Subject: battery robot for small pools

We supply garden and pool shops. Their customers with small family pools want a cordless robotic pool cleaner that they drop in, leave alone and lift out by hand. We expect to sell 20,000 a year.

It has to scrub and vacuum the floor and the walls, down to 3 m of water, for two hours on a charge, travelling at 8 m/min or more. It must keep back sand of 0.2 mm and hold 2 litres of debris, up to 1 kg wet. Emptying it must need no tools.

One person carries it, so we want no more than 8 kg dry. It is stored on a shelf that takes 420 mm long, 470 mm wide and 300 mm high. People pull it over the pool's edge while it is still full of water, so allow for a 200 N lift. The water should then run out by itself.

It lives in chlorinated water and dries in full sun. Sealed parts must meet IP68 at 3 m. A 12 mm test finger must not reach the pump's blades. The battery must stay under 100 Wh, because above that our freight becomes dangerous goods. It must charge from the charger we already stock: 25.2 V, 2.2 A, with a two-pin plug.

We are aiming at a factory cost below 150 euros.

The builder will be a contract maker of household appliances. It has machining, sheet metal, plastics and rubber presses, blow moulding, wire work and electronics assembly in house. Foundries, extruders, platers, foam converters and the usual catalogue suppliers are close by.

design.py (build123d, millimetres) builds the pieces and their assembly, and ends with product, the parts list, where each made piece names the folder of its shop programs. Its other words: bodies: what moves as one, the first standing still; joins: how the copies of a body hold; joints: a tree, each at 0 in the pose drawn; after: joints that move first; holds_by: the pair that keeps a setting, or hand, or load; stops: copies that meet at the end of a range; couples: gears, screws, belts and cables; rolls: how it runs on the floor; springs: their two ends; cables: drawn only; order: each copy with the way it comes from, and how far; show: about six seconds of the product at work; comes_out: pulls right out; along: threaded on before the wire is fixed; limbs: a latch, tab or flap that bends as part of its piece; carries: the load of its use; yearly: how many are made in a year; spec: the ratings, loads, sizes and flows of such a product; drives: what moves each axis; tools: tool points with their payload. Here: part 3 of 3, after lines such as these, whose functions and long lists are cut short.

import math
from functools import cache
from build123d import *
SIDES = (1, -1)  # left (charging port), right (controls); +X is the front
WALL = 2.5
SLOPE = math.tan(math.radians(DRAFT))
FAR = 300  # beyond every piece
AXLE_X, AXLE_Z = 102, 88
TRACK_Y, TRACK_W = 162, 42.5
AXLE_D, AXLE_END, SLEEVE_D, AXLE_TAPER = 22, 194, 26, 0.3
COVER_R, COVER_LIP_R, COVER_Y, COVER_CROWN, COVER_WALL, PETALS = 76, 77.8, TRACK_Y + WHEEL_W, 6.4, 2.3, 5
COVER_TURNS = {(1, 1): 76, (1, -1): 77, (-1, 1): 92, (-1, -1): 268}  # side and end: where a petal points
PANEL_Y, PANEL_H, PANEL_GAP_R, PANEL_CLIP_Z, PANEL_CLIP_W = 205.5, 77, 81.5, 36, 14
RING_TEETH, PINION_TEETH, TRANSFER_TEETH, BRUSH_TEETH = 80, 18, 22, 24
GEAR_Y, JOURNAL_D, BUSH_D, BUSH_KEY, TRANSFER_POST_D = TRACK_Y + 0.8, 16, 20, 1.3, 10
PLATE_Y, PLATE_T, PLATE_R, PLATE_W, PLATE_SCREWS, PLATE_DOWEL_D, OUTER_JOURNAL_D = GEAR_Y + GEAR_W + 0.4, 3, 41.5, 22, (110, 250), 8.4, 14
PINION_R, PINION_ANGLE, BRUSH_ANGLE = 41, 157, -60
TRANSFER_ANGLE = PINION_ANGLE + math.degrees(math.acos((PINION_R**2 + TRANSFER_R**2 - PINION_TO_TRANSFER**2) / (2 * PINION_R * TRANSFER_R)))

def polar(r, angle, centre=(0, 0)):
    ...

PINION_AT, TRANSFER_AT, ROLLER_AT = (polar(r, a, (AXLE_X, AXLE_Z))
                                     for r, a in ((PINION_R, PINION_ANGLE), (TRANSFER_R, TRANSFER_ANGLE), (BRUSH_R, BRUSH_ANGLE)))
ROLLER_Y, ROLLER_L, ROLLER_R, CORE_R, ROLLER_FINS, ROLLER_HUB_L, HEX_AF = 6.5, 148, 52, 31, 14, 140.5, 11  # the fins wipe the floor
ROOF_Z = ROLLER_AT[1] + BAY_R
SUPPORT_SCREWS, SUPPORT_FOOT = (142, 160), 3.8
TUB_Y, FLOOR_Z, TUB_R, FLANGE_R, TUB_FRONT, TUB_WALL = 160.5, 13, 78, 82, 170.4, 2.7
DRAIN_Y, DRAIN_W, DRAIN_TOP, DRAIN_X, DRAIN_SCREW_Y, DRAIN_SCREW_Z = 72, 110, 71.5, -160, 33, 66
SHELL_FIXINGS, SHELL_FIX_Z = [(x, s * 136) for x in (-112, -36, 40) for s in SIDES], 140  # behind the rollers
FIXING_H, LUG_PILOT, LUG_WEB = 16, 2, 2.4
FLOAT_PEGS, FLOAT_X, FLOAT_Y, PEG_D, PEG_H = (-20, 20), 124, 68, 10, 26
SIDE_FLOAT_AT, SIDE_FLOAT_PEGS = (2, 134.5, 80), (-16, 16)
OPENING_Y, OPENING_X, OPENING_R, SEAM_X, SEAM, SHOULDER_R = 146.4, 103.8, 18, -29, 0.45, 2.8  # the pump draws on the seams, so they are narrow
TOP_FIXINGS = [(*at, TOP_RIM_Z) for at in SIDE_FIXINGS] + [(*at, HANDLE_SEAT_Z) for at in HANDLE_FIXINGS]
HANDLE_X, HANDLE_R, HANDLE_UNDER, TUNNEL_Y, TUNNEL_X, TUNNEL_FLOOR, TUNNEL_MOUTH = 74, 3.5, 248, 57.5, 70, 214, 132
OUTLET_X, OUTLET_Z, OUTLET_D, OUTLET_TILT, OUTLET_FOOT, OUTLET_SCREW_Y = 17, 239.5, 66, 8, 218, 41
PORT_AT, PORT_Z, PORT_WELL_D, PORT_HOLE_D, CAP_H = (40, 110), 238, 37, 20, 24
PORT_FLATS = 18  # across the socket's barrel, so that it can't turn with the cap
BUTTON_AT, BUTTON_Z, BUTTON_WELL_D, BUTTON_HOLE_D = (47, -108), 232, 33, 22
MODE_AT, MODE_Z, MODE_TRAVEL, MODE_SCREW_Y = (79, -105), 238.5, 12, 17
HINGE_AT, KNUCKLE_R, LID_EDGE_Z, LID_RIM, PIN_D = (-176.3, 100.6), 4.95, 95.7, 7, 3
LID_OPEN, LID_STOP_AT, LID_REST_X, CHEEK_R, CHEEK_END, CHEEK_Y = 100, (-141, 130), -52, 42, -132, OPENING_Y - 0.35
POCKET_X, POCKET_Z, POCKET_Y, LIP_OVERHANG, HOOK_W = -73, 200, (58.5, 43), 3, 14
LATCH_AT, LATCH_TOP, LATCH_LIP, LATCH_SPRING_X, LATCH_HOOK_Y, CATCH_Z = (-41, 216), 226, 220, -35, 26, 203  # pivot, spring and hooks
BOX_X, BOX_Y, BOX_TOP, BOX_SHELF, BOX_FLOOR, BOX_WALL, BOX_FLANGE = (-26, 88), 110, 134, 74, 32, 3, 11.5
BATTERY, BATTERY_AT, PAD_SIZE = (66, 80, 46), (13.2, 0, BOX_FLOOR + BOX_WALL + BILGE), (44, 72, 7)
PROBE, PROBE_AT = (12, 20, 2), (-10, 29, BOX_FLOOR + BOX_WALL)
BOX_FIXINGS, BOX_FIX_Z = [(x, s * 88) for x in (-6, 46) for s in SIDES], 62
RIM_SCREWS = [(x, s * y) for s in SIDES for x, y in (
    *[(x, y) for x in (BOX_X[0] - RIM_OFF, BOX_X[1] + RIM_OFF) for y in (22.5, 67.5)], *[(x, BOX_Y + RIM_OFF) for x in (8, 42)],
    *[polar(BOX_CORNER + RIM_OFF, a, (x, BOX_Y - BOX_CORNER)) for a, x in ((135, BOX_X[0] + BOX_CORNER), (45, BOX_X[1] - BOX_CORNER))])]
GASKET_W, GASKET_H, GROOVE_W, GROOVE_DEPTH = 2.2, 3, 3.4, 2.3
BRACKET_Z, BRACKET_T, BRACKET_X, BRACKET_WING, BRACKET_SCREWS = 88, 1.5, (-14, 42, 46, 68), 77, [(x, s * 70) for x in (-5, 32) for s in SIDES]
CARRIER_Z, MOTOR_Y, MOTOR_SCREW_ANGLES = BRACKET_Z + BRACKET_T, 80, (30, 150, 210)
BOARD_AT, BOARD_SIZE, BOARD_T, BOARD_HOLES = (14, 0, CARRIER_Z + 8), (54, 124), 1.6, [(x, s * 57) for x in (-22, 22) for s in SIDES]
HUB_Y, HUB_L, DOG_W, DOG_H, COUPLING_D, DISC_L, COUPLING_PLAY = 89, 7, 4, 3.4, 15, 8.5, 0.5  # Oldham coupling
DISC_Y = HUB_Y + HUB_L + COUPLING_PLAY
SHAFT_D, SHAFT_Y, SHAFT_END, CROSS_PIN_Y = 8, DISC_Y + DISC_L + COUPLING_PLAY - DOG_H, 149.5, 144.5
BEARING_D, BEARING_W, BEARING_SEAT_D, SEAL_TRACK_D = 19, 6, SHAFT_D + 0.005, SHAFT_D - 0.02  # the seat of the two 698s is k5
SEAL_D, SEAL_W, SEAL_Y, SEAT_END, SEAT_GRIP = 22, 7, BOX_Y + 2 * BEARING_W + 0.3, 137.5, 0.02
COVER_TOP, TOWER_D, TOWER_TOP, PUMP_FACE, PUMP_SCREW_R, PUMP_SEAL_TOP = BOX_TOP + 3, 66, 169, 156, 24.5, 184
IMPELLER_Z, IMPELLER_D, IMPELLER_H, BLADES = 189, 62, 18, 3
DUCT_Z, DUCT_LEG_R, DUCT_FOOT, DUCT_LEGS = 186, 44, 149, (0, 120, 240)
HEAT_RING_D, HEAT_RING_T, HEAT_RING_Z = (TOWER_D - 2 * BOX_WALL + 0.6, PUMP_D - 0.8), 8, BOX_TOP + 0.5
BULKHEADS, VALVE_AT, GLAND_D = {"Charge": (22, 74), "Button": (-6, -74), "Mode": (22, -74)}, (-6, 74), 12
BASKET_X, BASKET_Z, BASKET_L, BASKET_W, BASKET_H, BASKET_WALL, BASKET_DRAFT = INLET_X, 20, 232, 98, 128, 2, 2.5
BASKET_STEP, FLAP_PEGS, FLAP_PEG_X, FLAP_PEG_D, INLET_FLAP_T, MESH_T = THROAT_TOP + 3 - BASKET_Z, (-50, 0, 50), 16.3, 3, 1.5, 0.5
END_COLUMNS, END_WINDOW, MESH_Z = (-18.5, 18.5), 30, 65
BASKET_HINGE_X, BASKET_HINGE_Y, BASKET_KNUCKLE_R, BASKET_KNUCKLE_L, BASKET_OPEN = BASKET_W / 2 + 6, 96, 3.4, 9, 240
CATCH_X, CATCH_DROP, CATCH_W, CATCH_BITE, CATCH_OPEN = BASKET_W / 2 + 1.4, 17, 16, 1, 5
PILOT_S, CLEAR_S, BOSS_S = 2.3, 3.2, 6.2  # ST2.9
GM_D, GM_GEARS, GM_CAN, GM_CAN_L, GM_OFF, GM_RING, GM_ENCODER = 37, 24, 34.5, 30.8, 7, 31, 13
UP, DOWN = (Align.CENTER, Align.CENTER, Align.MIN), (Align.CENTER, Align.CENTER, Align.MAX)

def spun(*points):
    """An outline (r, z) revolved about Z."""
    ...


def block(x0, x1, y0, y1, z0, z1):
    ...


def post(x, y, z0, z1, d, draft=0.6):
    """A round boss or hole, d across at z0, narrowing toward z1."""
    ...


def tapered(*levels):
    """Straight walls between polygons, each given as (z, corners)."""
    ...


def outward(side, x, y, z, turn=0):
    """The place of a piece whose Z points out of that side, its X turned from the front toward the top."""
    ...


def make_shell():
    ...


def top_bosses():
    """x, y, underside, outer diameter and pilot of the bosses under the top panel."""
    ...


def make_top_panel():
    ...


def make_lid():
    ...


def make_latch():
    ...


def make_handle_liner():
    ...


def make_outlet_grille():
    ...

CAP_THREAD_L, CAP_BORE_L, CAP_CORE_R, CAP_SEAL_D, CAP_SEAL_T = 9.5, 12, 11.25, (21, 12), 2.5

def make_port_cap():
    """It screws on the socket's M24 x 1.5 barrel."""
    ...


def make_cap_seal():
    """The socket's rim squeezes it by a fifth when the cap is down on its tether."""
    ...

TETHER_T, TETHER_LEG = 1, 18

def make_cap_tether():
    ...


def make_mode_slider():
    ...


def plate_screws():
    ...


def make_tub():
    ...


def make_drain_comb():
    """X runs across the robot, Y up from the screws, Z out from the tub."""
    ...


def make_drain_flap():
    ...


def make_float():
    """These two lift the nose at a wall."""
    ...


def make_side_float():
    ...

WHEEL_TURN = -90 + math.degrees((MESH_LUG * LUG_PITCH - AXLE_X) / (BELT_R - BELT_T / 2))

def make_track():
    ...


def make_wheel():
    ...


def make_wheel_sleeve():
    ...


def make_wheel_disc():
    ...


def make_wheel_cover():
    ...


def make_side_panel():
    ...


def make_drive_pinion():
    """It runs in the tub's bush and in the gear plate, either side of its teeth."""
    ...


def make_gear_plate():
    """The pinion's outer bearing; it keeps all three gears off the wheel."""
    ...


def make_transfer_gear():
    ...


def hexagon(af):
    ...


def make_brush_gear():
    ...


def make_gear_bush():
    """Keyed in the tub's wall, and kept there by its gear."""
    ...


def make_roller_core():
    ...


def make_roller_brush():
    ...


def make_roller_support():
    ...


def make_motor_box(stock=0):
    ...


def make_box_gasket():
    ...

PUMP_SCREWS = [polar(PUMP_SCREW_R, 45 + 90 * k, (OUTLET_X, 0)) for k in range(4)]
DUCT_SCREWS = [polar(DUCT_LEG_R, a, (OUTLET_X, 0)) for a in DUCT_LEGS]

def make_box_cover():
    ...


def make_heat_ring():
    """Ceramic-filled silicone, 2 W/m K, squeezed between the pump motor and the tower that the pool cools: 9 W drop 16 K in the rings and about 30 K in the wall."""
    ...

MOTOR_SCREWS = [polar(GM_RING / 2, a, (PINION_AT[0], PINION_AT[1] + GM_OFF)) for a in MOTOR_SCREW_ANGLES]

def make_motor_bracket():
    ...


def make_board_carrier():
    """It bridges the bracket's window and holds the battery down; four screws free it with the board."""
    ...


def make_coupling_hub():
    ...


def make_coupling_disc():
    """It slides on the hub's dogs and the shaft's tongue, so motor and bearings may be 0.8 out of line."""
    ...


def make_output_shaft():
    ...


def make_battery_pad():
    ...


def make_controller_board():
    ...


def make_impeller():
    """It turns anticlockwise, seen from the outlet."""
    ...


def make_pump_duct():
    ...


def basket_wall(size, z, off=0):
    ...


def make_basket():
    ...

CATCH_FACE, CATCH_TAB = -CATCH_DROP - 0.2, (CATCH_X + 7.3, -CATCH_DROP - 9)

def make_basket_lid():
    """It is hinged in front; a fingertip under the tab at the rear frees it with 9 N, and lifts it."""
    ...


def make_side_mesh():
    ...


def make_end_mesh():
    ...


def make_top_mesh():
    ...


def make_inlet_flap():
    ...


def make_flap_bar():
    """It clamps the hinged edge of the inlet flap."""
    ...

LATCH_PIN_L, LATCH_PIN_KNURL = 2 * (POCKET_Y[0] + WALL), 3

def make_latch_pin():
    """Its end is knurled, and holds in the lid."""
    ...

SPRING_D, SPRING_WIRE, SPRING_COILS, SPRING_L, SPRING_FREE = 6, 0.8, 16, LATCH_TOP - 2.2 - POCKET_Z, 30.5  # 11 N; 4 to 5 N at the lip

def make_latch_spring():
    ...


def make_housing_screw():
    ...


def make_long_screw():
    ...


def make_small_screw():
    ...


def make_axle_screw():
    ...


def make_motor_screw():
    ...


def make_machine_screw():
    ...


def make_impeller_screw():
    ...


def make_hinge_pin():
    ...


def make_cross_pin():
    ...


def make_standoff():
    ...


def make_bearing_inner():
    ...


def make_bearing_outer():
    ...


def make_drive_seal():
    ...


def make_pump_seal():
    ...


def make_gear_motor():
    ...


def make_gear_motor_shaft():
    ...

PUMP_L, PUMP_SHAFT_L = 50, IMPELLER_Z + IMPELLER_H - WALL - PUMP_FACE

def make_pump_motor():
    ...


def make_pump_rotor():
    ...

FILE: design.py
def make_battery():
    with BuildPart() as pack:
        Box(*BATTERY, align=UP)
        fillet(pack.edges().filter_by(Axis.Y), 10.5)  # two layers of three 21700 cells in a sleeve
    return pack.part


def make_charging_socket():
    with BuildPart() as socket:
        add(spun((0, -16), (6, -16), (6, -11), (PORT_HOLE_D / 2, -11), (PORT_HOLE_D / 2, 0), (15, 0), (15, 2), (11, 2), (11, 3.2),
                 (12, 3.2), (12, 12), (9, 13), (9, 23), (7, 23), (7, 12), (0, 12)))
        with Locations((3, 0, 12), (-3, 0, 12)):
            Cylinder(1.25, 8, align=UP)
        add(block(-1, 1, 5.5, 7.5, 12, 22))  # key
        add([block(s * PORT_FLATS / 2, s * FAR, -FAR, FAR, -11, 0) for s in SIDES], mode=Mode.SUBTRACT)
    return socket.part


def panel_nut(d):
    with BuildPart() as nut:
        with BuildSketch():
            RegularPolygon(d / 2 + 2, 6, major_radius=False)
            Circle(d / 2, mode=Mode.SUBTRACT)
        extrude(amount=-3)
    return nut.part


def make_socket_nut():
    return panel_nut(PORT_HOLE_D)


def make_button_nut():
    return panel_nut(BUTTON_HOLE_D)


BUTTON_STROKE = 1.5


def make_button_body():
    return spun((0, -22), (8, -22), (8, -14), (BUTTON_HOLE_D / 2, -14), (BUTTON_HOLE_D / 2, 0), (15, 0), (15, 6), (14.3, 7), (13.2, 7), (12.6, 6.2),
                (12.6, 0.6), (5.05, 0.6), (5.05, -9), (0, -9))


def make_button_cap():
    low = 0.6 + BUTTON_STROKE
    return spun((0, -7), (5, -7), (5, low), (12.4, low), (12.4, 4), (11, 4.8), (0, 5.2))


def make_mode_switch():
    with BuildPart() as switch:
        add([block(-6.5, 6.5, -13, 13, -7, 7.4), block(-4, 4, -MODE_SCREW_Y - 4, MODE_SCREW_Y + 4, -2.5, 0)])
        add([block(-2.55, 2.55, -MODE_TRAVEL / 2 - 2.5, MODE_TRAVEL / 2 + 2.5, 2, 8),
             *[post(0, s * MODE_SCREW_Y, -3, 1, CLEAR_S, 0) for s in SIDES]], mode=Mode.SUBTRACT)
    return switch.part


def make_mode_lever():
    with BuildPart() as lever:
        add(block(-2.5, 2.5, -2.5, 2.5, 2.05, 18))
    return lever.part


def nut_hexagon(af, z0, z1):
    return tapered((z0, hexagon(af)), (z1, hexagon(af)))


def bulkhead_foot():
    """An M12 x 1.5 stud under a hexagon with its sealing washer."""
    return nut_hexagon(15, 1, 5) + spun((0, -8), (GLAND_D / 2, -8), (GLAND_D / 2, 0), (7.5, 0), (7.5, 1), (0, 1))


BULKHEAD_H, BULKHEAD_TAIL, PLUG_L = 14, 12, 38


def make_bulkhead():
    with BuildPart() as socket:
        add([bulkhead_foot(), spun((0, -BULKHEAD_TAIL), (4.5, -BULKHEAD_TAIL), (4.5, 5), (6, 5), (6, BULKHEAD_H - 0.5), (5.5, BULKHEAD_H),
                                   (0, BULKHEAD_H))])
    return socket.part


def make_lead_plug():
    """Its ring screws on the bulkhead's M12 x 1 barrel; it passes the panel's holes and nuts."""
    with BuildPart() as plug:
        add(spun((6, -7), (7.5, -7), (7.5, 5), (6.2, 6), (6.2, 22), (4.2, 26), (3.4, PLUG_L), (0, PLUG_L), (0, 0), (6, 0)))
    return plug.part


def make_relief_valve():
    with BuildPart() as valve:
        add([bulkhead_foot(), spun((0, 5), (7, 5), (7, 11), (6, 12), (0, 12))])
        add([post(0, 0, -8, 5.8, 7, 0), block(-8, 8, -2, 2, 6.5, 9)], mode=Mode.SUBTRACT)  # its umbrella lies shut between bore and outlets
    return valve.part


def make_leak_probe():
    with BuildPart() as probe:
        Box(*PROBE, align=UP)
    return probe.part


def make_gland_nut():
    with BuildPart() as nut:
        add(nut_hexagon(18, 0, -4))
        Cylinder(GLAND_D / 2, 10, mode=Mode.SUBTRACT)
    return nut.part


# Sockets on the board: reference, ways, x, y, turn. Only the two gear motors' are alike.
CONNECTORS = {"J1": (3, 0, 55, 0), "J2": (2, -21, 42, 90), "J3": (6, 21, 38, 90), "J4": (6, 21, -38, 90),
              "J5": (8, -21, -36, 90), "J6": (4, -7, -57, 0), "J7": (3, 8, -57, 0), "J8": (2, -22, 9, 90)}
CONNECTOR_H = 10


def connector(ways):
    """A JST XH socket with its keyed plug."""
    with BuildPart() as pair:
        Box(2.5 * ways + 2.4, 5.75, 7, align=UP)
        Box(2.5 * ways + 0.7, 4.1, CONNECTOR_H, align=UP)
    return pair.part


def make_battery_connector():
    with BuildPart() as pair:
        Box(11.8, 8.5, 7, align=UP)
        Box(11.8, 6, CONNECTOR_H + 4, align=UP)
    return pair.part


def make_charge_connector():
    return connector(2)


def make_six_way_connector():
    return connector(6)


def make_button_connector():
    return connector(4)


def make_mode_connector():
    return connector(3)


def make_probe_connector():
    with BuildPart() as pair:
        Box(5.9, 4.5, 6, align=UP)
        Box(5.8, 3.6, CONNECTOR_H - 2, align=UP)
    return pair.part


def make_pump_connector():
    return connector(8)


# Places
def upright(s):
    """The turn that puts a side piece's Y up."""
    return 180 if s > 0 else 0


def meshed(direction, teeth):
    """The turn of a gear that lies in that direction inside the ring gear."""
    return direction + (WHEEL_TURN - direction) * RING_TEETH / teeth


TRANSFER_TURN, BRUSH_TURN = meshed(TRANSFER_ANGLE, TRANSFER_TEETH), meshed(BRUSH_ANGLE, BRUSH_TEETH)
TO_PINION = math.degrees(math.atan2(PINION_AT[1] - TRANSFER_AT[1], PINION_AT[0] - TRANSFER_AT[0]))
PINION_TURN = math.remainder(TO_PINION + 180 - (TRANSFER_TURN - TO_PINION) * TRANSFER_TEETH / PINION_TEETH + 180 / PINION_TEETH, 360 / PINION_TEETH)
WHEELS = [(s, end) for s in SIDES for end in (1, -1)]
FLIP = Rot(180, 0, 0)


def on_axle(s, end, y, turn=0):
    return outward(s, end * AXLE_X, y, AXLE_Z, turn)


def on_drive(s, y):
    return outward(s, PINION_AT[0], y, PINION_AT[1], upright(s) + PINION_TURN)


def on_roller(s, y):
    return outward(s, ROLLER_AT[0], y, ROLLER_AT[1], BRUSH_TURN)


def on_drain(s):
    return Location(Plane((DRAIN_X + (DRAIN_TOP - DRAIN_SCREW_Z) * SLOPE, s * DRAIN_Y, DRAIN_SCREW_Z), (0, -1, 0), (-1, 0, -SLOPE)))


def on_board(ref):
    _, x, y, turn = CONNECTORS[ref]
    return Location((BOARD_AT[0] + x, y, BOARD_AT[2] + BOARD_T), (0, 0, turn))


def on_basket_wall(turn, size):
    return Pos(BASKET_X, 0, BASKET_Z) * Rot(0, 0, turn) * Pos(0, basket_wall(size, MESH_Z, BASKET_WALL), MESH_Z) * Rot(90 - BASKET_DRAFT, 0, 0)


if __name__ == "__main__":
    housing_screw, long_screw, small_screw = make_housing_screw(), make_long_screw(), make_small_screw()
    axle_screw, motor_screw, machine_screw = make_axle_screw(), make_motor_screw(), make_machine_screw()
    hinge_pin, cross_pin, standoff, gland_nut = make_hinge_pin(), make_cross_pin(), make_standoff(), make_gland_nut()
    track, wheel, wheel_cover, sleeve, disc = make_track(), make_wheel(), make_wheel_cover(), make_wheel_sleeve(), make_wheel_disc()
    pinion, transfer_gear, brush_gear, bush = make_drive_pinion(), make_transfer_gear(), make_brush_gear(), make_gear_bush()
    gear_plate, side_panel, core, brush = make_gear_plate(), make_side_panel(), make_roller_core(), make_roller_brush()
    gear_motor, motor_shaft, hub, coupling = make_gear_motor(), make_gear_motor_shaft(), make_coupling_hub(), make_coupling_disc()
    output_shaft, inner, outer, drive_seal = make_output_shaft(), make_bearing_inner(), make_bearing_outer(), make_drive_seal()
    comb, drain_flap, buoy, side_float = make_drain_comb(), make_drain_flap(), make_float(), make_side_float()
    side_mesh, end_mesh, pump_seal, heat_ring = make_side_mesh(), make_end_mesh(), make_pump_seal(), make_heat_ring()
    bulkhead, lead_plug, six_way = make_bulkhead(), make_lead_plug(), make_six_way_connector()
    assembly = Compound(children=[
        Location() * make_tub(),  # Tub-1
        Location() * make_shell(),  # Shell-1
        Location() * make_top_panel(),  # Top panel-1
        Location() * make_handle_liner(),  # Handle liner-1
        Pos(OUTLET_X, 0, OUTLET_FOOT) * make_outlet_grille(),  # Outlet grille-1
        Location() * make_lid(),  # Lid-1
        Location() * make_latch(),  # Latch-1
        Pos(LATCH_SPRING_X, 0, POCKET_Z) * make_latch_spring(),  # Latch spring-1
        outward(1, LATCH_AT[0], -LATCH_PIN_L / 2, LATCH_AT[1]) * make_latch_pin(),  # Latch pin-1

        *[outward(s, HINGE_AT[0], OPENING_Y - 3.8, HINGE_AT[1]) * hinge_pin for s in SIDES],  # Hinge pin
        Pos(*PORT_AT, PORT_Z) * make_charging_socket(),  # Charging socket-1
        Pos(*PORT_AT, PORT_Z - WALL) * make_socket_nut(),  # Socket nut-1
        Pos(*PORT_AT, PORT_Z + 2) * make_cap_tether(),  # Cap tether-1
        Pos(*PORT_AT, PORT_Z + 2 + TETHER_T) * make_port_cap(),  # Port cap-1
        Pos(*PORT_AT, PORT_Z + TETHER_T + CAP_H - CAP_SEAL_T) * make_cap_seal(),  # Cap seal-1
        Pos(*BUTTON_AT, BUTTON_Z) * make_button_body(),  # Button body-1
        Pos(*BUTTON_AT, BUTTON_Z) * make_button_cap(),  # Button cap-1
        Pos(*BUTTON_AT, BUTTON_Z - WALL) * make_button_nut(),  # Button nut-1
        Pos(*MODE_AT, MODE_Z - 10.5) * make_mode_switch(),  # Mode switch-1
        Pos(MODE_AT[0], MODE_AT[1] - MODE_TRAVEL / 2, MODE_Z - 10.5) * make_mode_lever(),  # Mode lever-1
        Pos(MODE_AT[0], MODE_AT[1] - MODE_TRAVEL / 2, MODE_Z + 0.5) * make_mode_slider(),  # Mode slider-1
        *[outward(s, 0, TRACK_Y, AXLE_Z, upright(s)) * track for s in SIDES],  # Track
        *[on_axle(s, end, TRACK_Y, 90 - end * (90 - WHEEL_TURN)) * wheel for s, end in WHEELS],  # Wheel
        *[on_axle(s, end, COVER_Y, COVER_TURNS[s, end]) * wheel_cover for s, end in WHEELS],  # Wheel cover
        *[on_axle(s, end, TUB_Y) * sleeve for s, end in WHEELS],  # Wheel sleeve
        *[on_axle(s, end, AXLE_END) * disc for s, end in WHEELS],  # Wheel disc
        *[on_axle(s, end, AXLE_END + WALL) * axle_screw for s, end in WHEELS],  # Axle screw
        *[outward(s, 0, PANEL_Y, AXLE_Z, upright(s)) * side_panel for s in SIDES],  # Side panel
        *[on_drive(s, GEAR_Y) * pinion for s in SIDES],  # Drive pinion
        *[outward(s, TRANSFER_AT[0], GEAR_Y, TRANSFER_AT[1], TRANSFER_TURN) * transfer_gear for s in SIDES],  # Transfer gear
        *[on_roller(s, GEAR_Y) * brush_gear for s in SIDES],  # Brush gear
        *[outward(s, x, TUB_Y, z) * bush for s in SIDES for x, z in (PINION_AT, ROLLER_AT)],  # Gear bush
        *[outward(-1, AXLE_X, y, AXLE_Z) * gear_plate for y in (-PLATE_Y - PLATE_T, PLATE_Y)],  # Gear plate
        *[on_roller(s, ROLLER_Y) * core for s in SIDES],  # Roller core
        *[on_roller(s, ROLLER_Y) * brush for s in SIDES],  # Roller brush
        outward(-1, ROLLER_AT[0], 0, ROLLER_AT[1]) * make_roller_support(),  # Roller support-1
        *[on_drain(s) * drain_flap for s in SIDES],  # Drain flap
        *[on_drain(s) * comb for s in SIDES],  # Drain comb
        *[Pos(FLOAT_X, s * FLOAT_Y, ROOF_Z + TUB_WALL) * buoy for s in SIDES],  # Float
        *[Pos(SIDE_FLOAT_AT[0], s * SIDE_FLOAT_AT[1], SIDE_FLOAT_AT[2]) * side_float for s in SIDES],  # Side float
        Location() * make_motor_box(),  # Motor box-1
        Pos(0, 0, BOX_TOP - GROOVE_DEPTH) * make_box_gasket(),  # Box gasket-1
        Location() * make_box_cover(),  # Box cover-1
        Location() * make_motor_bracket(),  # Motor bracket-1
        Pos(0, 0, CARRIER_Z) * make_board_carrier(),  # Board carrier-1
        Pos(*BATTERY_AT) * make_battery(),  # Battery-1
        Pos(BATTERY_AT[0], 0, BATTERY_AT[2] + BATTERY[2]) * make_battery_pad(),  # Battery pad-1
        Pos(*PROBE_AT) * make_leak_probe(),  # Leak probe-1
        Pos(*BOARD_AT) * make_controller_board(),  # Controller board-1
        *[Pos(BOARD_AT[0] + x, y, CARRIER_Z) * standoff for x, y in BOARD_HOLES],  # Standoff
        *[Pos(BOARD_AT[0] + x, y, BOARD_AT[2] + BOARD_T) * machine_screw for x, y in BOARD_HOLES],  # Board screw
        on_board("J1") * make_battery_connector(),  # Battery connector-1
        on_board("J2") * make_charge_connector(),  # Charge connector-1
        *[on_board(ref) * six_way for ref in ("J3", "J4")],  # Six-way connector
        on_board("J6") * make_button_connector(),  # Button connector-1
        on_board("J7") * make_mode_connector(),  # Mode connector-1
        on_board("J8") * make_probe_connector(),  # Probe connector-1
        on_board("J5") * make_pump_connector(),  # Pump connector-1
        *[outward(s, PINION_AT[0], MOTOR_Y, PINION_AT[1], upright(s) + 180) * gear_motor for s in SIDES],  # Gear motor
        *[on_drive(s, MOTOR_Y) * motor_shaft for s in SIDES],  # Gear motor shaft
        *[outward(s, x, MOTOR_Y + BRACKET_T, z) * motor_screw for s in SIDES for x, z in MOTOR_SCREWS],  # Motor screw
        *[on_drive(s, SHAFT_Y) * output_shaft for s in SIDES],  # Output shaft
        *[on_drive(s, HUB_Y) * hub for s in SIDES],  # Coupling hub
        *[on_drive(s, DISC_Y) * coupling for s in SIDES],  # Coupling disc
        *[on_drive(s, CROSS_PIN_Y) * Location((-7, 0, 0), (0, 90, 0)) * cross_pin for s in SIDES],  # Cross pin
        *[on_drive(s, BOX_Y + BEARING_W * k) * inner for s in SIDES for k in (0, 1)],  # Bearing inner ring
        *[on_drive(s, BOX_Y + BEARING_W * k) * outer for s in SIDES for k in (0, 1)],  # Bearing outer ring
        *[on_drive(s, SEAL_Y + SEAL_W * k) * drive_seal for s in SIDES for k in (0, 1)],  # Drive seal
        Pos(OUTLET_X, 0, PUMP_FACE) * make_pump_motor(),  # Pump motor-1
        Pos(OUTLET_X, 0, PUMP_FACE) * make_pump_rotor(),  # Pump rotor-1
        *[Pos(OUTLET_X, 0, HEAT_RING_Z + HEAT_RING_T * k) * heat_ring for k in (1, 0)],  # Heat ring
        *[Pos(OUTLET_X, 0, TOWER_TOP + SEAL_W * k) * pump_seal for k in (0, 1)],  # Pump seal
        Pos(OUTLET_X, 0, IMPELLER_Z) * make_impeller(),  # Impeller-1
        Pos(OUTLET_X, 0, IMPELLER_Z + IMPELLER_H) * make_impeller_screw(),  # Impeller screw-1
        Pos(OUTLET_X, 0, DUCT_Z) * make_pump_duct(),  # Pump duct-1
        Pos(*BULKHEADS["Charge"], COVER_TOP) * bulkhead,  # Charge bulkhead-1
        Pos(*BULKHEADS["Charge"], COVER_TOP + BULKHEAD_H) * lead_plug,  # Charge plug-1
        Pos(*BULKHEADS["Button"], COVER_TOP) * bulkhead,  # Button bulkhead-1
        Pos(*BULKHEADS["Button"], COVER_TOP + BULKHEAD_H) * lead_plug,  # Button plug-1
        Pos(*BULKHEADS["Mode"], COVER_TOP) * bulkhead,  # Mode bulkhead-1
        Pos(*BULKHEADS["Mode"], COVER_TOP + BULKHEAD_H) * lead_plug,  # Mode plug-1
        Pos(*VALVE_AT, COVER_TOP) * make_relief_valve(),  # Relief valve-1
        *[Pos(x, y, BOX_TOP) * gland_nut for x, y in (*BULKHEADS.values(), VALVE_AT)],  # Gland nut
        Pos(BASKET_X, 0, BASKET_Z) * make_basket(),  # Basket-1
        Pos(BASKET_X, 0, BASKET_Z + BASKET_H) * make_basket_lid(),  # Basket lid-1
        *[outward(s, BASKET_X + BASKET_HINGE_X, BASKET_HINGE_Y - BASKET_KNUCKLE_L, BASKET_Z + BASKET_H) * hinge_pin for s in SIDES],  # Hinge pin
        Pos(BASKET_X, 0, BASKET_Z + BASKET_STEP) * make_inlet_flap(),  # Inlet flap-1
        Pos(BASKET_X + FLAP_PEG_X, 0, BASKET_Z + BASKET_STEP + INLET_FLAP_T - 0.2) * make_flap_bar(),  # Flap bar-1
        *[on_basket_wall(turn, BASKET_W) * side_mesh for turn in (90, 270)],  # Side mesh
        *[on_basket_wall(turn, BASKET_L) * end_mesh for turn in (0, 180)],  # End mesh
        Pos(BASKET_X, 0, BASKET_Z + BASKET_H - MESH_T) * make_top_mesh(),  # Top mesh-1
        *[Pos(x, y, COVER_TOP) * housing_screw for x, y in RIM_SCREWS],  # Housing screw
        *[Pos(x, y, DUCT_FOOT + WALL) * housing_screw for x, y in DUCT_SCREWS],  # Housing screw
        *[Pos(x, y, BOX_FIX_Z - TUB_WALL) * FLIP * housing_screw for x, y in BOX_FIXINGS],  # Housing screw
        *[Pos(x, y, SHELL_FIX_Z - TUB_WALL) * FLIP * housing_screw for x, y in SHELL_FIXINGS],  # Housing screw
        *[Pos(x, 0, ROOF_Z - SUPPORT_FOOT) * FLIP * housing_screw for x in SUPPORT_SCREWS],  # Housing screw
        *[Pos(x, y, CARRIER_Z + BRACKET_T) * housing_screw for x, y in BRACKET_SCREWS],  # Housing screw
        *[Pos(x, y, z - FIXING_H) * FLIP * long_screw for x, y, z in TOP_FIXINGS],  # Panel screw
        *[Pos(x, y, z - WALL) * FLIP * small_screw for x, y, z, _, _ in top_bosses()[len(TOP_FIXINGS):]],  # Small screw
        *[Pos(x, y, PUMP_FACE - WALL) * FLIP * small_screw for x, y in PUMP_SCREWS],  # Small screw
        *[on_drain(s) * Pos(k * DRAIN_SCREW_Y, 0, -TUB_WALL) * FLIP * small_screw for s in SIDES for k in SIDES],  # Small screw
        *[outward(s, x, PLATE_Y + PLATE_T, z) * small_screw for s in SIDES for x, z in plate_screws()],  # Small screw
    ])


def made(material, finish, folder, **more):
    return {"folder": folder, "material": material, "finish": finish, **more}


def bought(name, material, finish, grams, **more):
    return {"bought": name, "material": material, "finish": finish, "grams": grams, **more}


def thread(male, d, pitch, z0, z1, x=0, y=0):
    return {"male": male, "d": d, "pitch": pitch, "from": [x, y, z0], "to": [x, y, z1]}


def copies(name, first, last=None):
    return [f"{name}-{n}" for n in range(first, (last or first) + 1)]


def put(names, way=None, travel=None, **more):
    return {"put": [names] if isinstance(names, str) else names, **({"from": list(way), "travel": travel} if way else {}), **more}


def hinge(name, at, **more):
    return {"name": name, "type": "hinge", "on": "frame", "moves": name, "at": list(at), "axis": [0, 1, 0], **more}


def lead(d, colour, *points):
    return {"d": d, "finish": f"{colour} rubber", "through": [["frame", list(at), list(way)] for at, way in points]}


def plug(ref, rise=0):
    return BOARD_AT[0] + CONNECTORS[ref][1], CONNECTORS[ref][2], BOARD_AT[2] + BOARD_T + CONNECTOR_H + rise


BLUE, BLACK, GLOSS, WHITE, NATURAL = "#0a46c4 plastic", "#1b1b1d plastic", "#08080a plastic", "#e9e9ee plastic", "#e4e1d6 plastic"
STAINLESS = {"material": "stainless steel 316", "finish": "stainless steel"}
GEAR_MOTOR = "gear motor 37 mm, 24 V, 100 rpm, 0.45 N m, encoder"
PUMP_MOTOR = "brushless motor 42 mm, 24 V, 39 W, 3000 rpm, 0.125 N m, Hall sensors, ball bearings"
BUTTON = "push button 22 mm, momentary, lit, silicone face, 30 V 1 A, IP68, potted on its lead"
MODE_SWITCH = "slide switch, 3 positions with detents, knurled lever, 24 V 0.3 A, IP68, potted on its lead"
SOCKET = "charging socket, 2 pins, keyed, 30 V 5 A, IP68, barrel with two flats, potted on its lead"
LINKS = {"Charge": "T-coded, 30 V 8 A", "Button": "A-coded, 4 pins, 30 V 2 A", "Mode": "B-coded, 3 pins, 30 V 2 A"}  # each fits only its own
SEAL = "pressure type for 3 bar, FKM lip, 316 spring"  # packed with silicone grease between the two lips
SOCKETS = ["Battery connector-1", "Charge connector-1", "Pump connector-1", *copies("Six-way connector", 1, 2), "Button connector-1",
           "Mode connector-1", "Probe connector-1"]
SUPPLY = 21.6 / 24  # the pack's share of the motors' rated voltage
HANDS = (("left", 1, 1), ("right", -1, 2))  # name, side, number of its copies
Z_UP, Z_DOWN = (0, 0, 1), (0, 0, -1)
WHEEL_RATIO = RING_TEETH / PINION_TEETH
LATCH_OPEN, BASKET_LIFT, PLUG_TOP = 18, 230, COVER_TOP + BULKHEAD_H + PLUG_L


def drive_steps(s, n):
    """The bearings are pressed on the shaft on the bench, and then into the box by their outer rings; the motor takes no thrust."""
    out, flat = (0, s, 0), polar(1, 90 + PINION_TURN)
    bearings = [put([f"Bearing inner ring-{k}", f"Bearing outer ring-{k}"], out, 45) for k in (2 * n - 1, 2 * n)]
    return [{"group": f"shaft {n}", "steps": [put(f"Output shaft-{n}"), *bearings]}, put(f"@shaft {n}", out, 50),
            put(f"Drive seal-{2 * n - 1}", out, 40), put(f"Drive seal-{2 * n}", out, 40), put(f"Cross pin-{n}", (flat[1], 0, -flat[0]), 30)]


def side_steps(s, n):
    out, pair = (0, s, 0), lambda name: copies(name, 2 * n - 1, 2 * n)
    return [put(pair("Gear bush"), out, 50), put(f"Brush gear-{n}", out, 70), put(f"Drive pinion-{n}", out, 70), put(f"Transfer gear-{n}", out, 50),
            put(f"Gear plate-{n}", out, 40), put(copies("Small screw", 13 + 2 * n, 14 + 2 * n), out, 30), put(pair("Wheel sleeve"), out, 50),
            put(pair("Wheel"), out, 50), put(pair("Wheel disc"), out, 30), put(pair("Axle screw"), out, 40), put(f"Track-{n}", out, 60),
            put(pair("Wheel cover"), out, 30), put(f"Side panel-{n}", out, 70)]


product = {
    "name": "Cordless tracked pool cleaner",
    "yearly": 20000,
    "pieces": {
        "Tub": made("ABS", BLACK, "tub"),
        "Shell": made("ASA", BLUE, "shell"),
        "Top panel": made("ASA", BLUE, "top_panel"),
        "Handle liner": made("ASA", WHITE, "handle_liner"),
        "Outlet grille": made("ASA", BLUE, "outlet_grille"),
        "Lid": made("ASA", BLUE, "lid"),
        "Latch": made("acetal (POM)", WHITE, "latch"),
        "Latch spring": made("stainless steel 304", "stainless steel", "latch_spring"),
        "Latch pin": made("stainless steel 316", "stainless steel", "latch_pin"),
        "Port cap": made("PC", "clear", "port_cap", threads=[thread(False, 24, 1.5, 0, CAP_THREAD_L)]),
        "Cap seal": made("silicone", "#eeeeee rubber", "cap_seal"),
        "Cap tether": made("PP", "clear", "cap_tether", flexible=True),
        "Mode slider": made("PC", GLOSS, "mode_slider"),
        "Track": made("rubber EPDM", "#b2b3b5 rubber", "track"),
        "Wheel": made("acetal (POM)", BLACK, "wheel"),
        "Wheel cover": made("ASA", GLOSS, "wheel_cover"),
        "Wheel sleeve": made("HDPE", NATURAL, "wheel_sleeve"),
        "Wheel disc": made("acetal (POM)", NATURAL, "wheel_disc"),
        "Side panel": made("ASA", GLOSS, "side_panel"),
        "Drive pinion": made("acetal (POM)", NATURAL, "drive_pinion"),
        "Transfer gear": made("acetal (POM)", NATURAL, "transfer_gear"),
        "Brush gear": made("acetal (POM)", NATURAL, "brush_gear"),
        "Gear plate": made("acetal (POM)", BLACK, "gear_plate"),
        "Gear bush": made("HDPE", BLACK, "gear_bush"),
        "Roller core": made("ABS", BLACK, "roller_core"),
        "Roller brush": made("rubber EPDM", "#8e8f92 rubber", "roller_brush"),
        "Roller support": made("acetal (POM)", BLACK, "roller_support"),
        "Drain flap": made("silicone", "black rubber", "drain_flap"),
        "Drain comb": made("ABS", BLACK, "drain_comb"),
        "Float": made("foam", "#d8d8d2 foam", "float"),
        "Side float": made("foam", "#d8d8d2 foam", "side_float"),
        "Motor box": made("PC-ABS", "#3a3c40 plastic", "motor_box"),
        "Box gasket": made("silicone", "#c8502a rubber", "box_gasket"),
        "Box cover": made("PBT-GF30", "#3a3c40 plastic", "box_cover"),
        "Motor bracket": made("galvanised steel DX51D", "zinc steel", "motor_bracket"),
        "Board carrier": made("galvanised steel DX51D", "zinc steel", "board_carrier"),
        "Battery pad": made("foam", "black foam", "battery_pad"),
        "Controller board": made("FR4", "green", "controller_board"),
        "Output shaft": made("stainless steel 316", "stainless steel", "output_shaft"),
        "Coupling hub": made("zinc", "zinc steel", "coupling_hub"),
        "Coupling disc": made("acetal (POM)", BLACK, "coupling_disc"),
        "Heat ring": made("silicone", "#8fa3b8 rubber", "heat_ring"),
        "Impeller": made("PP-GF30", BLACK, "impeller"),
        "Pump duct": made("ABS", BLACK, "pump_duct"),
        "Basket": made("ABS", WHITE, "basket"),
        "Basket lid": made("ABS", WHITE, "basket_lid"),
        "Inlet flap": made("silicone", "#55585c rubber", "inlet_flap"),
        "Flap bar": made("ABS", WHITE, "flap_bar"),
        "Side mesh": made("fabric", "#c9cbcc fabric", "side_mesh"),
        "End mesh": made("fabric", "#c9cbcc fabric", "end_mesh"),
        "Top mesh": made("fabric", "#c9cbcc fabric", "top_mesh"),
        "Gear motor": bought(GEAR_MOTOR, "steel", "zinc steel", 170,
                             threads=[thread(False, 3, 0.5, 0, -3, *polar(GM_RING / 2, 30 + 60 * k, (0, -GM_OFF))) for k in range(6)]),
        "Gear motor shaft": bought(GEAR_MOTOR, "steel", "steel", 7),
        "Pump motor": bought(PUMP_MOTOR, "steel", "blackened steel", 290),
        "Pump rotor": bought(PUMP_MOTOR, "stainless steel 316", "stainless steel", 85,
                             threads=[thread(False, 3, 0.5, PUMP_SHAFT_L, PUMP_SHAFT_L - 8)]),
        "Battery": bought("lithium-ion battery pack 6S1P 21700, 21.6 V 4.5 Ah, with protection board and thermistor", "plastic",
                          "#2a6fb8 plastic", 470),
        "Charging socket": bought(SOCKET, "pa6", WHITE, 14, threads=[thread(True, 24, 1.5, 3.2, 12), thread(True, PORT_HOLE_D, 1.5, 0, -11)]),
        "Socket nut": bought("panel nut M20 x 1.5, nylon", "pa6", BLACK, 1, threads=[thread(False, PORT_HOLE_D, 1.5, 0, -3)]),
        "Button body": bought(BUTTON, "pa6", BLUE, 12, threads=[thread(True, BUTTON_HOLE_D, 1, 0, -14)]),
        "Button cap": bought(BUTTON, "pa6", "#e2482a plastic", 2),
        "Button nut": bought("panel nut M22 x 1, nylon", "pa6", BLACK, 1, threads=[thread(False, BUTTON_HOLE_D, 1, 0, -3)]),
        "Mode switch": bought(MODE_SWITCH, "pa6", BLACK, 7),
        "Mode lever": bought(MODE_SWITCH, "pa6", BLACK, 0.5),
        **{f"{name} bulkhead": bought(f"bulkhead connector M12, {kind}, sealed with its leads, IP68", "pa6", BLACK, 6,
                                      threads=[thread(True, GLAND_D, 1.5, 0, -8), thread(True, 12, 1, 5, BULKHEAD_H)])
           for name, kind in LINKS.items()},
        **{f"{name} plug": bought(f"cable plug M12, {kind}, moulded on its lead, IP68", "pa6", BLACK, 6, threads=[thread(False, 12, 1, 0, -7)])
           for name, kind in LINKS.items()},
        "Relief valve": bought("pressure relief valve M12 x 1.5 for battery housings, opens outward at 0.3 bar, IP68", "pa6", BLACK, 3,
                               threads=[thread(True, GLAND_D, 1.5, 0, -8)]),
        "Leak probe": bought("water leak probe, two electrodes, 3.3 V, self-adhesive, on its lead", "pa6", WHITE, 1),
        "Gland nut": bought("gland locknut M12 x 1.5, nylon", "pa6", "light grey", 1, threads=[thread(False, 12, 1.5, 0, -4)]),
        "Battery connector": bought("JST VH connector, 3 ways, 10 A, socket and plug", "pa6", WHITE, 2),
        "Charge connector": bought("JST XH connector, 2 ways, 3 A, socket and plug", "pa6", WHITE, 0.5),
        "Six-way connector": bought("JST XH connector, 6 ways, 3 A, socket and plug", "pa6", WHITE, 1.2),
        "Button connector": bought("JST XH connector, 4 ways, 3 A, socket and plug", "pa6", WHITE, 0.9),
        "Mode connector": bought("JST XH connector, 3 ways, 3 A, socket and plug", "pa6", WHITE, 0.7),
        "Probe connector": bought("JST PH connector, 2 ways, 2 A, socket and plug", "pa6", WHITE, 0.3),
        "Pump connector": bought("JST XH connector, 8 ways, 3 A, socket and plug", "pa6", WHITE, 1.6),
        "Drive seal": bought(f"rotary shaft seal 8 x 22 x 7, {SEAL}", "rubber", "black rubber", 5.1),
        "Pump seal": bought(f"rotary shaft seal 6 x 16 x 7, {SEAL}", "rubber", "black rubber", 2.7),
        "Bearing inner ring": {"bought": "BEARING 698"},
        "Bearing outer ring": {"bought": "BEARING 698"},
        "Standoff": {"bought": "STANDOFF M3x8"},
        "Hinge pin": bought("grooved pin 3 x 18, half-length grooves, ISO 8745", "stainless steel 316", "stainless steel", 1),
        "Cross pin": bought("grooved pin 3 x 14, centre grooves, ISO 8742", "stainless steel 316", "stainless steel", 0.8),
        "Motor screw": {"bought": "ISO7045 M3x4"},  # with thread locker; over 3 mm in the gearbox would jam it
        "Board screw": {"bought": "ISO7045 M3x6"},
        "Impeller screw": {"bought": "ISO7045 M3x8", **STAINLESS},  # with thread locker
        "Housing screw": {"bought": "TAPPING 3.5x13", **STAINLESS},
        "Panel screw": {"bought": "TAPPING 3.5x25", **STAINLESS},
        "Small screw": {"bought": "TAPPING 2.9x9.5", **STAINLESS},
        "Axle screw": {"bought": "TAPPING 4.2x16", **STAINLESS},
    },
    "bodies": {
        "frame": ["Tub-1"],
        **{f"{hand} {body}": names for hand, _, n in HANDS for body, names in {
            "front wheel": [f"Wheel-{2 * n - 1}", f"Wheel cover-{2 * n - 1}"],
            "rear wheel": [f"Wheel-{2 * n}", f"Wheel cover-{2 * n}"],
            "pinion": [*[f"{name}-{n}" for name in ("Output shaft", "Gear motor shaft", "Coupling hub", "Coupling disc", "Cross pin")],
                       f"Drive pinion-{n}", *copies("Bearing inner ring", 2 * n - 1, 2 * n)],
            "transfer gear": [f"Transfer gear-{n}"],
            "roller": [f"Roller core-{n}", f"Roller brush-{n}", f"Brush gear-{n}"]}.items()},
        "impeller": ["Pump rotor-1", "Impeller-1", "Impeller screw-1"],
        "lid": ["Lid-1", "Latch pin-1"],
        "latch": ["Latch-1"],
        "basket": ["Basket-1", "Inlet flap-1", "Flap bar-1", *copies("Side mesh", 1, 2), *copies("End mesh", 1, 2), *copies("Hinge pin", 3, 4)],
        "basket lid": ["Basket lid-1", "Top mesh-1"],
        "button": ["Button cap-1"],
        "mode": ["Mode lever-1", "Mode slider-1"],
    },
    "joins": [
        *[[f"Wheel cover-{n}", f"Wheel-{n}", "snap"] for n in range(1, 5)],
        *[[name, "Tub-1", "snap"] for name in copies("Side panel", 1, 2)],
        *[[name, "Tub-1", "press"] for name in copies("Float", 1, 2) + copies("Side float", 1, 2)],
        *[[name, "Motor box-1", "press"] for name in copies("Drive seal", 1, 4) + copies("Bearing outer ring", 1, 4)],
        *[[name, "Box cover-1", "press"] for name in copies("Pump seal", 1, 2) + copies("Heat ring", 1, 2)],
        *[[name, f"Output shaft-{n}", "press"] for n in (1, 2) for name in (f"Cross pin-{n}", *copies("Bearing inner ring", 2 * n - 1, 2 * n))],
        *[[f"Roller brush-{n}", f"Roller core-{n}", "press"] for n in (1, 2)],
        *[[name, "Board carrier-1", "press"] for name in copies("Standoff", 1, 4)],
        *[[name, "Shell-1", "press"] for name in copies("Hinge pin", 1, 2)],
        *[[name, "Basket-1", "press"] for name in copies("Hinge pin", 3, 4)],
        *[[name, "Controller board-1", "solder"] for name in SOCKETS],
        *[[name, "Basket-1", "glue"] for name in copies("Side mesh", 1, 2) + copies("End mesh", 1, 2)],
        ["Battery pad-1", "Battery-1", "glue"], ["Top mesh-1", "Basket lid-1", "glue"], ["Leak probe-1", "Motor box-1", "glue"],
        ["Flap bar-1", "Basket-1", "glue"],
        ["Latch pin-1", "Lid-1", "press"], ["Mode slider-1", "Mode lever-1", "press"], ["Cap seal-1", "Port cap-1", "press"],
    ],
    # The inlet flap and the two drain flaps bend open with the flow; they have no joint here
    "joints": [
        *[hinge(f"{hand} {body}", (x, s * y, z)) for hand, s, _ in HANDS for body, (x, z), y in (
            ("front wheel", (AXLE_X, AXLE_Z), 175), ("rear wheel", (-AXLE_X, AXLE_Z), 175), ("pinion", PINION_AT, BOX_Y),
            ("transfer gear", TRANSFER_AT, GEAR_Y), ("roller", ROLLER_AT, 80))],
        hinge("impeller", (OUTLET_X, 0, PUMP_FACE), axis=[0, 0, 1]),
        hinge("lid", (HINGE_AT[0], 0, HINGE_AT[1]), axis=[0, -1, 0], range=[0, LID_OPEN], after={"latch": LATCH_OPEN},
              holds_by=["Latch-1", "Top panel-1"]),
        hinge("latch", (LATCH_AT[0], 0, LATCH_AT[1]), on="lid", range=[0, LATCH_OPEN]),
        {"name": "basket", "type": "slide", "on": "frame", "moves": "basket", "at": [BASKET_X, 0, BASKET_Z], "axis": [0, 0, 1],
         "range": [0, BASKET_LIFT], "after": {"latch": LATCH_OPEN, "lid": LID_OPEN}, "comes_out": True,
         "holds_by": "hand"},  # lifted by hand; at work the shut lid's ribs hold it down
        hinge("basket lid", (BASKET_X + BASKET_HINGE_X, 0, BASKET_Z + BASKET_H), on="basket", range=[0, BASKET_OPEN],
              after={"latch": LATCH_OPEN, "lid": LID_OPEN, "basket": BASKET_LIFT, "basket catch": CATCH_OPEN}, holds_by=["Basket lid-1", "Basket-1"]),
        {"name": "button", "type": "slide", "on": "frame", "moves": "button", "at": [*BUTTON_AT, BUTTON_Z], "axis": [0, 0, -1],
         "range": [0, BUTTON_STROKE], "holds_by": ["Button cap-1", "Button body-1"]},
        {"name": "mode", "type": "slide", "on": "frame", "moves": "mode", "at": [*MODE_AT, MODE_Z], "axis": [0, 1, 0], "range": [0, MODE_TRAVEL],
         "holds_by": ["Mode lever-1", "Mode switch-1"]},
    ],
    "limbs": [{"name": "basket catch", "of": "Basket lid-1", "at": [BASKET_X - CATCH_X - 1.7, 0, BASKET_Z + BASKET_H - 0.5], "axis": [0, 1, 0],
               "range": [0, CATCH_OPEN], "box": [[-CATCH_TAB[0] - 1, -CATCH_W, CATCH_TAB[1] - 2], [-BASKET_W / 2, CATCH_W, -0.5]]}],
    "stops": [{"joint": "lid", "at": angle, "between": ["Lid-1", "Shell-1"]} for angle in (0, LID_OPEN)],
    "couples": [couple for hand, _, n in HANDS for couple in (
        {"follows": f"{hand} transfer gear", "drive": f"{hand} front wheel", "ratio": RING_TEETH / TRANSFER_TEETH,
         "between": [f"Transfer gear-{n}", f"Wheel-{2 * n - 1}"]},
        {"follows": f"{hand} pinion", "drive": f"{hand} transfer gear", "ratio": -TRANSFER_TEETH / PINION_TEETH,
         "between": [f"Drive pinion-{n}", f"Transfer gear-{n}"]},
        {"follows": f"{hand} roller", "drive": f"{hand} front wheel", "ratio": RING_TEETH / BRUSH_TEETH,
         "between": [f"Brush gear-{n}", f"Wheel-{2 * n - 1}"]},
        {"follows": f"{hand} rear wheel", "drive": f"{hand} front wheel", "between": [f"Wheel-{2 * n}", f"Wheel-{2 * n - 1}"],
         "belt": f"Track-{n}"})],
    "springs": [{"copy": "Latch spring-1", "from": ["lid", [LATCH_SPRING_X, 0, POCKET_Z]],
                 "to": ["latch", [LATCH_SPRING_X, 0, POCKET_Z + SPRING_L]]}],
    "drives": [
        *[{"joint": f"{hand} front wheel", "by": [f"Gear motor-{n}", f"Gear motor shaft-{n}"], "rated": 1.4, "peak": 3.5,
           "speed": round(600 * SUPPLY / WHEEL_RATIO)} for hand, _, n in HANDS],
        {"joint": "impeller", "by": ["Pump motor-1", "Pump rotor-1"], "rated": 0.125, "peak": 0.15, "speed": round(18000 * SUPPLY)},
    ],
    "tools": [{"on": "Basket-1", "at": [BASKET_X, 0, BASKET_Z + 50], "payload_kg": 1}],
    # Pack rail: 21.6 V (25.2 V full) from the battery by J1 (red, black; yellow for its thermistor) and a 5 A fuse; 2.1 A at work, 5 A at most.
    # Power switch: a MOSFET after the fuse. The button turns it on and the controller holds it; off, or after a watchdog reset, nothing draws.
    # Charge rail: 25.2 V 2.2 A from the socket by its bulkhead and J2, through a blocking diode and a MOSFET that is on from 0 to 45 deg C.
    # The controller senses the charger, and starts no drive while it is plugged in.
    # Logic rail: 3.3 V 60 mA from the board's regulator, for controller, gyroscope, encoders, Hall sensors and the button's lamp.
    # Left and right gear motor with encoder: one DRV8871 bridge each, limited to 0.85 A, by J3 and J4 (six cores, wired alike).
    # Pump motor with Hall sensors: DRV8316 three-phase bridge (8 A) by J5 (eight cores). The controller reads its three current outputs in
    # each PWM cycle and holds them to 2.6 A; under 0.8 A at speed the pump is in air, and all drives stop.
    # Power button by its bulkhead and J6 (four cores): it stops all three drives. Mode switch by its bulkhead and J7 (three cores). No brakes.
    # Leak probe under the battery by J8: when it is wet the controller neither runs nor charges, and blinks the lamp.
    # The loops let the shell and the box cover be lifted before anything is unplugged.
    "cables": [
        *[lead(2.2, colour, ((-9 + 3 * k, 40, 80.5), (0, 1, 0)), ((-18.5, 57 + 3 * k, 90), Z_UP), ((-8, 57 + 3 * k, 121), (1, 0, 0.3)),
               ((plug("J1")[0] + 4 * k, *plug("J1", 4)[1:]), Z_DOWN)) for k, colour in ((-1, "red"), (0, "yellow"), (1, "black"))],
        *[lead(2.6, "white", ((PINION_AT[0] - 7.5, s * 19, 122), (-1, 0, 0)), ((42, s * 27, 123), (-0.6, s * 0.8, -0.1)), (plug(ref), Z_DOWN))
          for s, ref in ((1, "J3"), (-1, "J4"))],
        lead(3, "black", ((-2, 9, 129), (-0.5, 0.85, 0)), ((-11, 32, 117), Z_DOWN), ((-15, 18, 105), (0, -1, 0)), ((-14, -20, 124), (0.2, -1, 0.1)),
             (plug("J5"), Z_DOWN)),
        lead(1.5, "white", ((PROBE_AT[0], PROBE_AT[1] + PROBE[1] / 2, PROBE_AT[2] + 1), (0, 1, 0.5)), ((-11, 41.4, 46), Z_UP),
             ((-13, 41.5, 78), Z_UP), ((-20, 34, 96), Z_UP), ((-17, 20, 120), (0.5, -1, 0)), (plug("J8", -2), Z_DOWN)),
        *[lead(3, "black", (plug(ref), Z_UP), ((x, s * 68, 124), (0, s, 0)), ((x, s * 100, 112), Z_DOWN),
               (((x + at[0]) / 2, s * 88, 96), ((at[0] - x) / 20, -s, 0)), ((*at, 112), Z_UP), ((*at, COVER_TOP - BULKHEAD_TAIL), Z_UP))
          for s, ref, x, at in ((1, "J2", 6, BULKHEADS["Charge"]), (-1, "J6", 8, BULKHEADS["Button"]), (-1, "J7", 36, BULKHEADS["Mode"]))],
        lead(4.5, "black", ((*BULKHEADS["Charge"], PLUG_TOP), Z_UP), ((40, 78, 204), (1, 0.2, 0)), ((86, 96, 176), (0.3, 0.7, -0.6)),
             ((66, 116, 158), (-1, 0, 0)), ((*PORT_AT, 190), Z_UP), ((*PORT_AT, PORT_Z - 16), Z_UP)),
        lead(4, "black", ((*BULKHEADS["Button"], PLUG_TOP), Z_UP), ((-6, -94, 204), (0, -1, 0)), ((-4, -118, 175), Z_DOWN),
             ((22, -116, 150), (1, 0, 0)), ((*BUTTON_AT, 180), Z_UP), ((*BUTTON_AT, BUTTON_Z - 22), Z_UP)),
        lead(3.5, "black", ((*BULKHEADS["Mode"], PLUG_TOP), Z_UP), ((38, -74, 203), (1, 0, 0)), ((56, -76, 176), Z_DOWN),
             ((68, -90, 153), (0.6, -0.8, 0)), ((*MODE_AT, 180), Z_UP), ((*MODE_AT, MODE_Z - 17.5), Z_UP)),
    ],
    "order": [
        put("Tub-1"),
        *[step for n in (1, 2) for step in (put(f"Drain flap-{n}", (-1, 0, 0), 40), put(f"Drain comb-{n}", (-1, 0, 0), 40))],
        put(copies("Small screw", 11, 14), path=[[20, 0, 20 * SLOPE], [0, 0, 90]]),
        put(copies("Float", 1, 2), Z_UP, 60),
        {"group": "board", "steps": [put("Controller board-1"), put(SOCKETS, Z_UP, 20)]},
        {"group": "carrier", "steps": [put("Board carrier-1"), put(copies("Standoff", 1, 4), Z_DOWN, 20), put("@board", Z_UP, 50),
                                       put(copies("Board screw", 1, 4), Z_UP, 50)]},

        {"group": "bracket", "steps": [
            put("Motor bracket-1"),
            *[step for _, s, n in HANDS for step in (put([f"Gear motor-{n}", f"Gear motor shaft-{n}"], path=[[0, -s * 22, 0], [0, 0, 60]]),
                put(copies("Motor screw", 3 * n - 2, 3 * n), (0, s, 0), 30), put(f"Coupling hub-{n}", (0, s, 0), 20),
                put(f"Coupling disc-{n}", (0, s, 0), 20))]]},
        {"group": "cover", "steps": [
            put("Box cover-1"), put([*[f"{name} bulkhead-1" for name in LINKS], "Relief valve-1"], Z_UP, 30),
            put(copies("Gland nut", 1, 4), Z_DOWN, 20),
            put(["Pump motor-1", "Pump rotor-1"], Z_DOWN, 90), put(copies("Small screw", 7, 10), Z_DOWN, 70),
            put("Heat ring-1", Z_DOWN, 60), put("Heat ring-2", Z_DOWN, 50),
            put("Pump seal-1", Z_UP, 45), put("Pump seal-2", Z_UP, 45), put("Impeller-1", Z_UP, 30), put("Impeller screw-1", Z_UP, 20)]},
        {"group": "box", "steps": [
            put("Motor box-1"), put("Leak probe-1", Z_UP, 110), put("@bracket", Z_UP, 60), put("Battery-1", Z_UP, 110),
            put("Battery pad-1", Z_UP, 60), put("@carrier", Z_UP, 60), put(copies("Housing screw", 32, 35), Z_UP, 60),
            *[step for _, s, n in HANDS for step in drive_steps(s, n)],
            put("Box gasket-1", Z_UP, 20), put("@cover", Z_UP, 50), put(copies("Housing screw", 1, 16), Z_UP, 30), put("Pump duct-1", Z_UP, 70),
            put(copies("Housing screw", 17, 19), Z_UP, 80)]},
        put("@box", Z_UP, 170), put(copies("Housing screw", 20, 23), Z_DOWN, 80), put(copies("Side float", 1, 2), Z_UP, 70),
        {"group": "cap", "steps": [put("Port cap-1"), put("Cap seal-1", Z_DOWN, 30)]},
        {"group": "top", "steps": [
            put("Top panel-1"), put("Outlet grille-1", Z_DOWN, 50), put("Handle liner-1", Z_DOWN, 55),
            put(["Mode switch-1", "Mode lever-1"], Z_DOWN, 50), put(copies("Small screw", 1, 6), Z_DOWN, 50),
            put("Mode slider-1", Z_UP, 30), put(["Button body-1", "Button cap-1"], Z_UP, 60), put("Button nut-1", Z_DOWN, 40),
            put("Charging socket-1", Z_UP, 45), put("Socket nut-1", Z_DOWN, 40),
            put("Cap tether-1", Z_UP, 40), put("@cap", Z_UP, 40)]},
        {"group": "basket top", "steps": [put("Basket lid-1"), put("Top mesh-1", Z_DOWN, 20)]},
        {"group": "basket", "steps": [
            put("Basket-1"), put("Inlet flap-1", Z_UP, 120), put("Flap bar-1", Z_UP, 120),
            *[put(name, Z_UP, 140) for name in copies("Side mesh", 1, 2) + copies("End mesh", 1, 2)], put("@basket top", Z_UP, 30),
            *[put(f"Hinge pin-{n + 2}", (0, s, 0), 30) for _, s, n in HANDS]]},
        put("@basket", Z_UP, BASKET_LIFT),
        {"group": "lid", "steps": [put("Lid-1"), put("Latch spring-1", Z_UP, 35), put("Latch-1", (0.1, 0, 1), 35),
                                   put("Latch pin-1", (0, 1, 0), 220)]},
        {"group": "shell", "steps": [
            put("Shell-1"), put("@lid", (-0.73, 0, 0.68), 170), *[put(f"Hinge pin-{n}", (0, s, 0), 30) for _, s, n in HANDS],
            put("@top", Z_UP, 60), put(copies("Panel screw", 1, 6), Z_DOWN, 130)]},
        put([f"{name} plug-1" for name in LINKS], Z_UP, 20),  # the panel's leads are plugged in as the shell hangs over the tub
        put("@shell", Z_UP, 130), put(copies("Housing screw", 24, 29), Z_DOWN, 150),
        *[{"group": f"{hand} roller", "steps": [put(f"Roller core-{n}"), put(f"Roller brush-{n}", (0, s, 0), 160)]} for hand, s, n in HANDS],
        {"group": "rollers", "steps": [put("Roller support-1"), *[put(f"@{hand} roller", (0, s, 0), 30) for hand, s, _ in HANDS]]},
        put("@rollers", Z_DOWN, 110), put(copies("Housing screw", 30, 31), Z_DOWN, 130),
        *[step for _, s, n in HANDS for step in side_steps(s, n)],
    ],
    "rolls": {"along": [1, 0, 0], "wheels": [[f"{hand} front wheel", f"Wheel-{2 * n - 1}"] for hand, _, n in HANDS]},
    "show": [
        {"move": {"mode": MODE_TRAVEL, "button": BUTTON_STROKE}, "seconds": 0.4},
        {"move": {"button": 0, "roll": 400, "impeller": 2160}, "seconds": 2, "steady": True},
        {"move": {"roll": 200, "impeller": 3240}, "seconds": 1, "steady": True},
        {"move": {"latch": LATCH_OPEN}, "seconds": 0.3},
        {"move": {"lid": LID_OPEN}, "seconds": 1.1},
        {"move": {"basket": BASKET_LIFT}, "seconds": 1},
        {"move": {"basket catch": CATCH_OPEN}, "seconds": 0.2},
        {"move": {"basket lid": 120}, "seconds": 0.7},
    ],
    "carries": [{"on": ["Basket-1"], "newtons": 10}],
    "spec": {"size": [380, 422, 268], "grams": 7200,
             "volts": 21.6, "watts": 46, "ip": 68, "run_hours": 2,
             "loads": [{"on": "Top panel-1", "newtons": 200, "way": [0, 0, 1], "at": [HANDLE_X + 12, 0, 255]}]},  # lifted out full of water
}
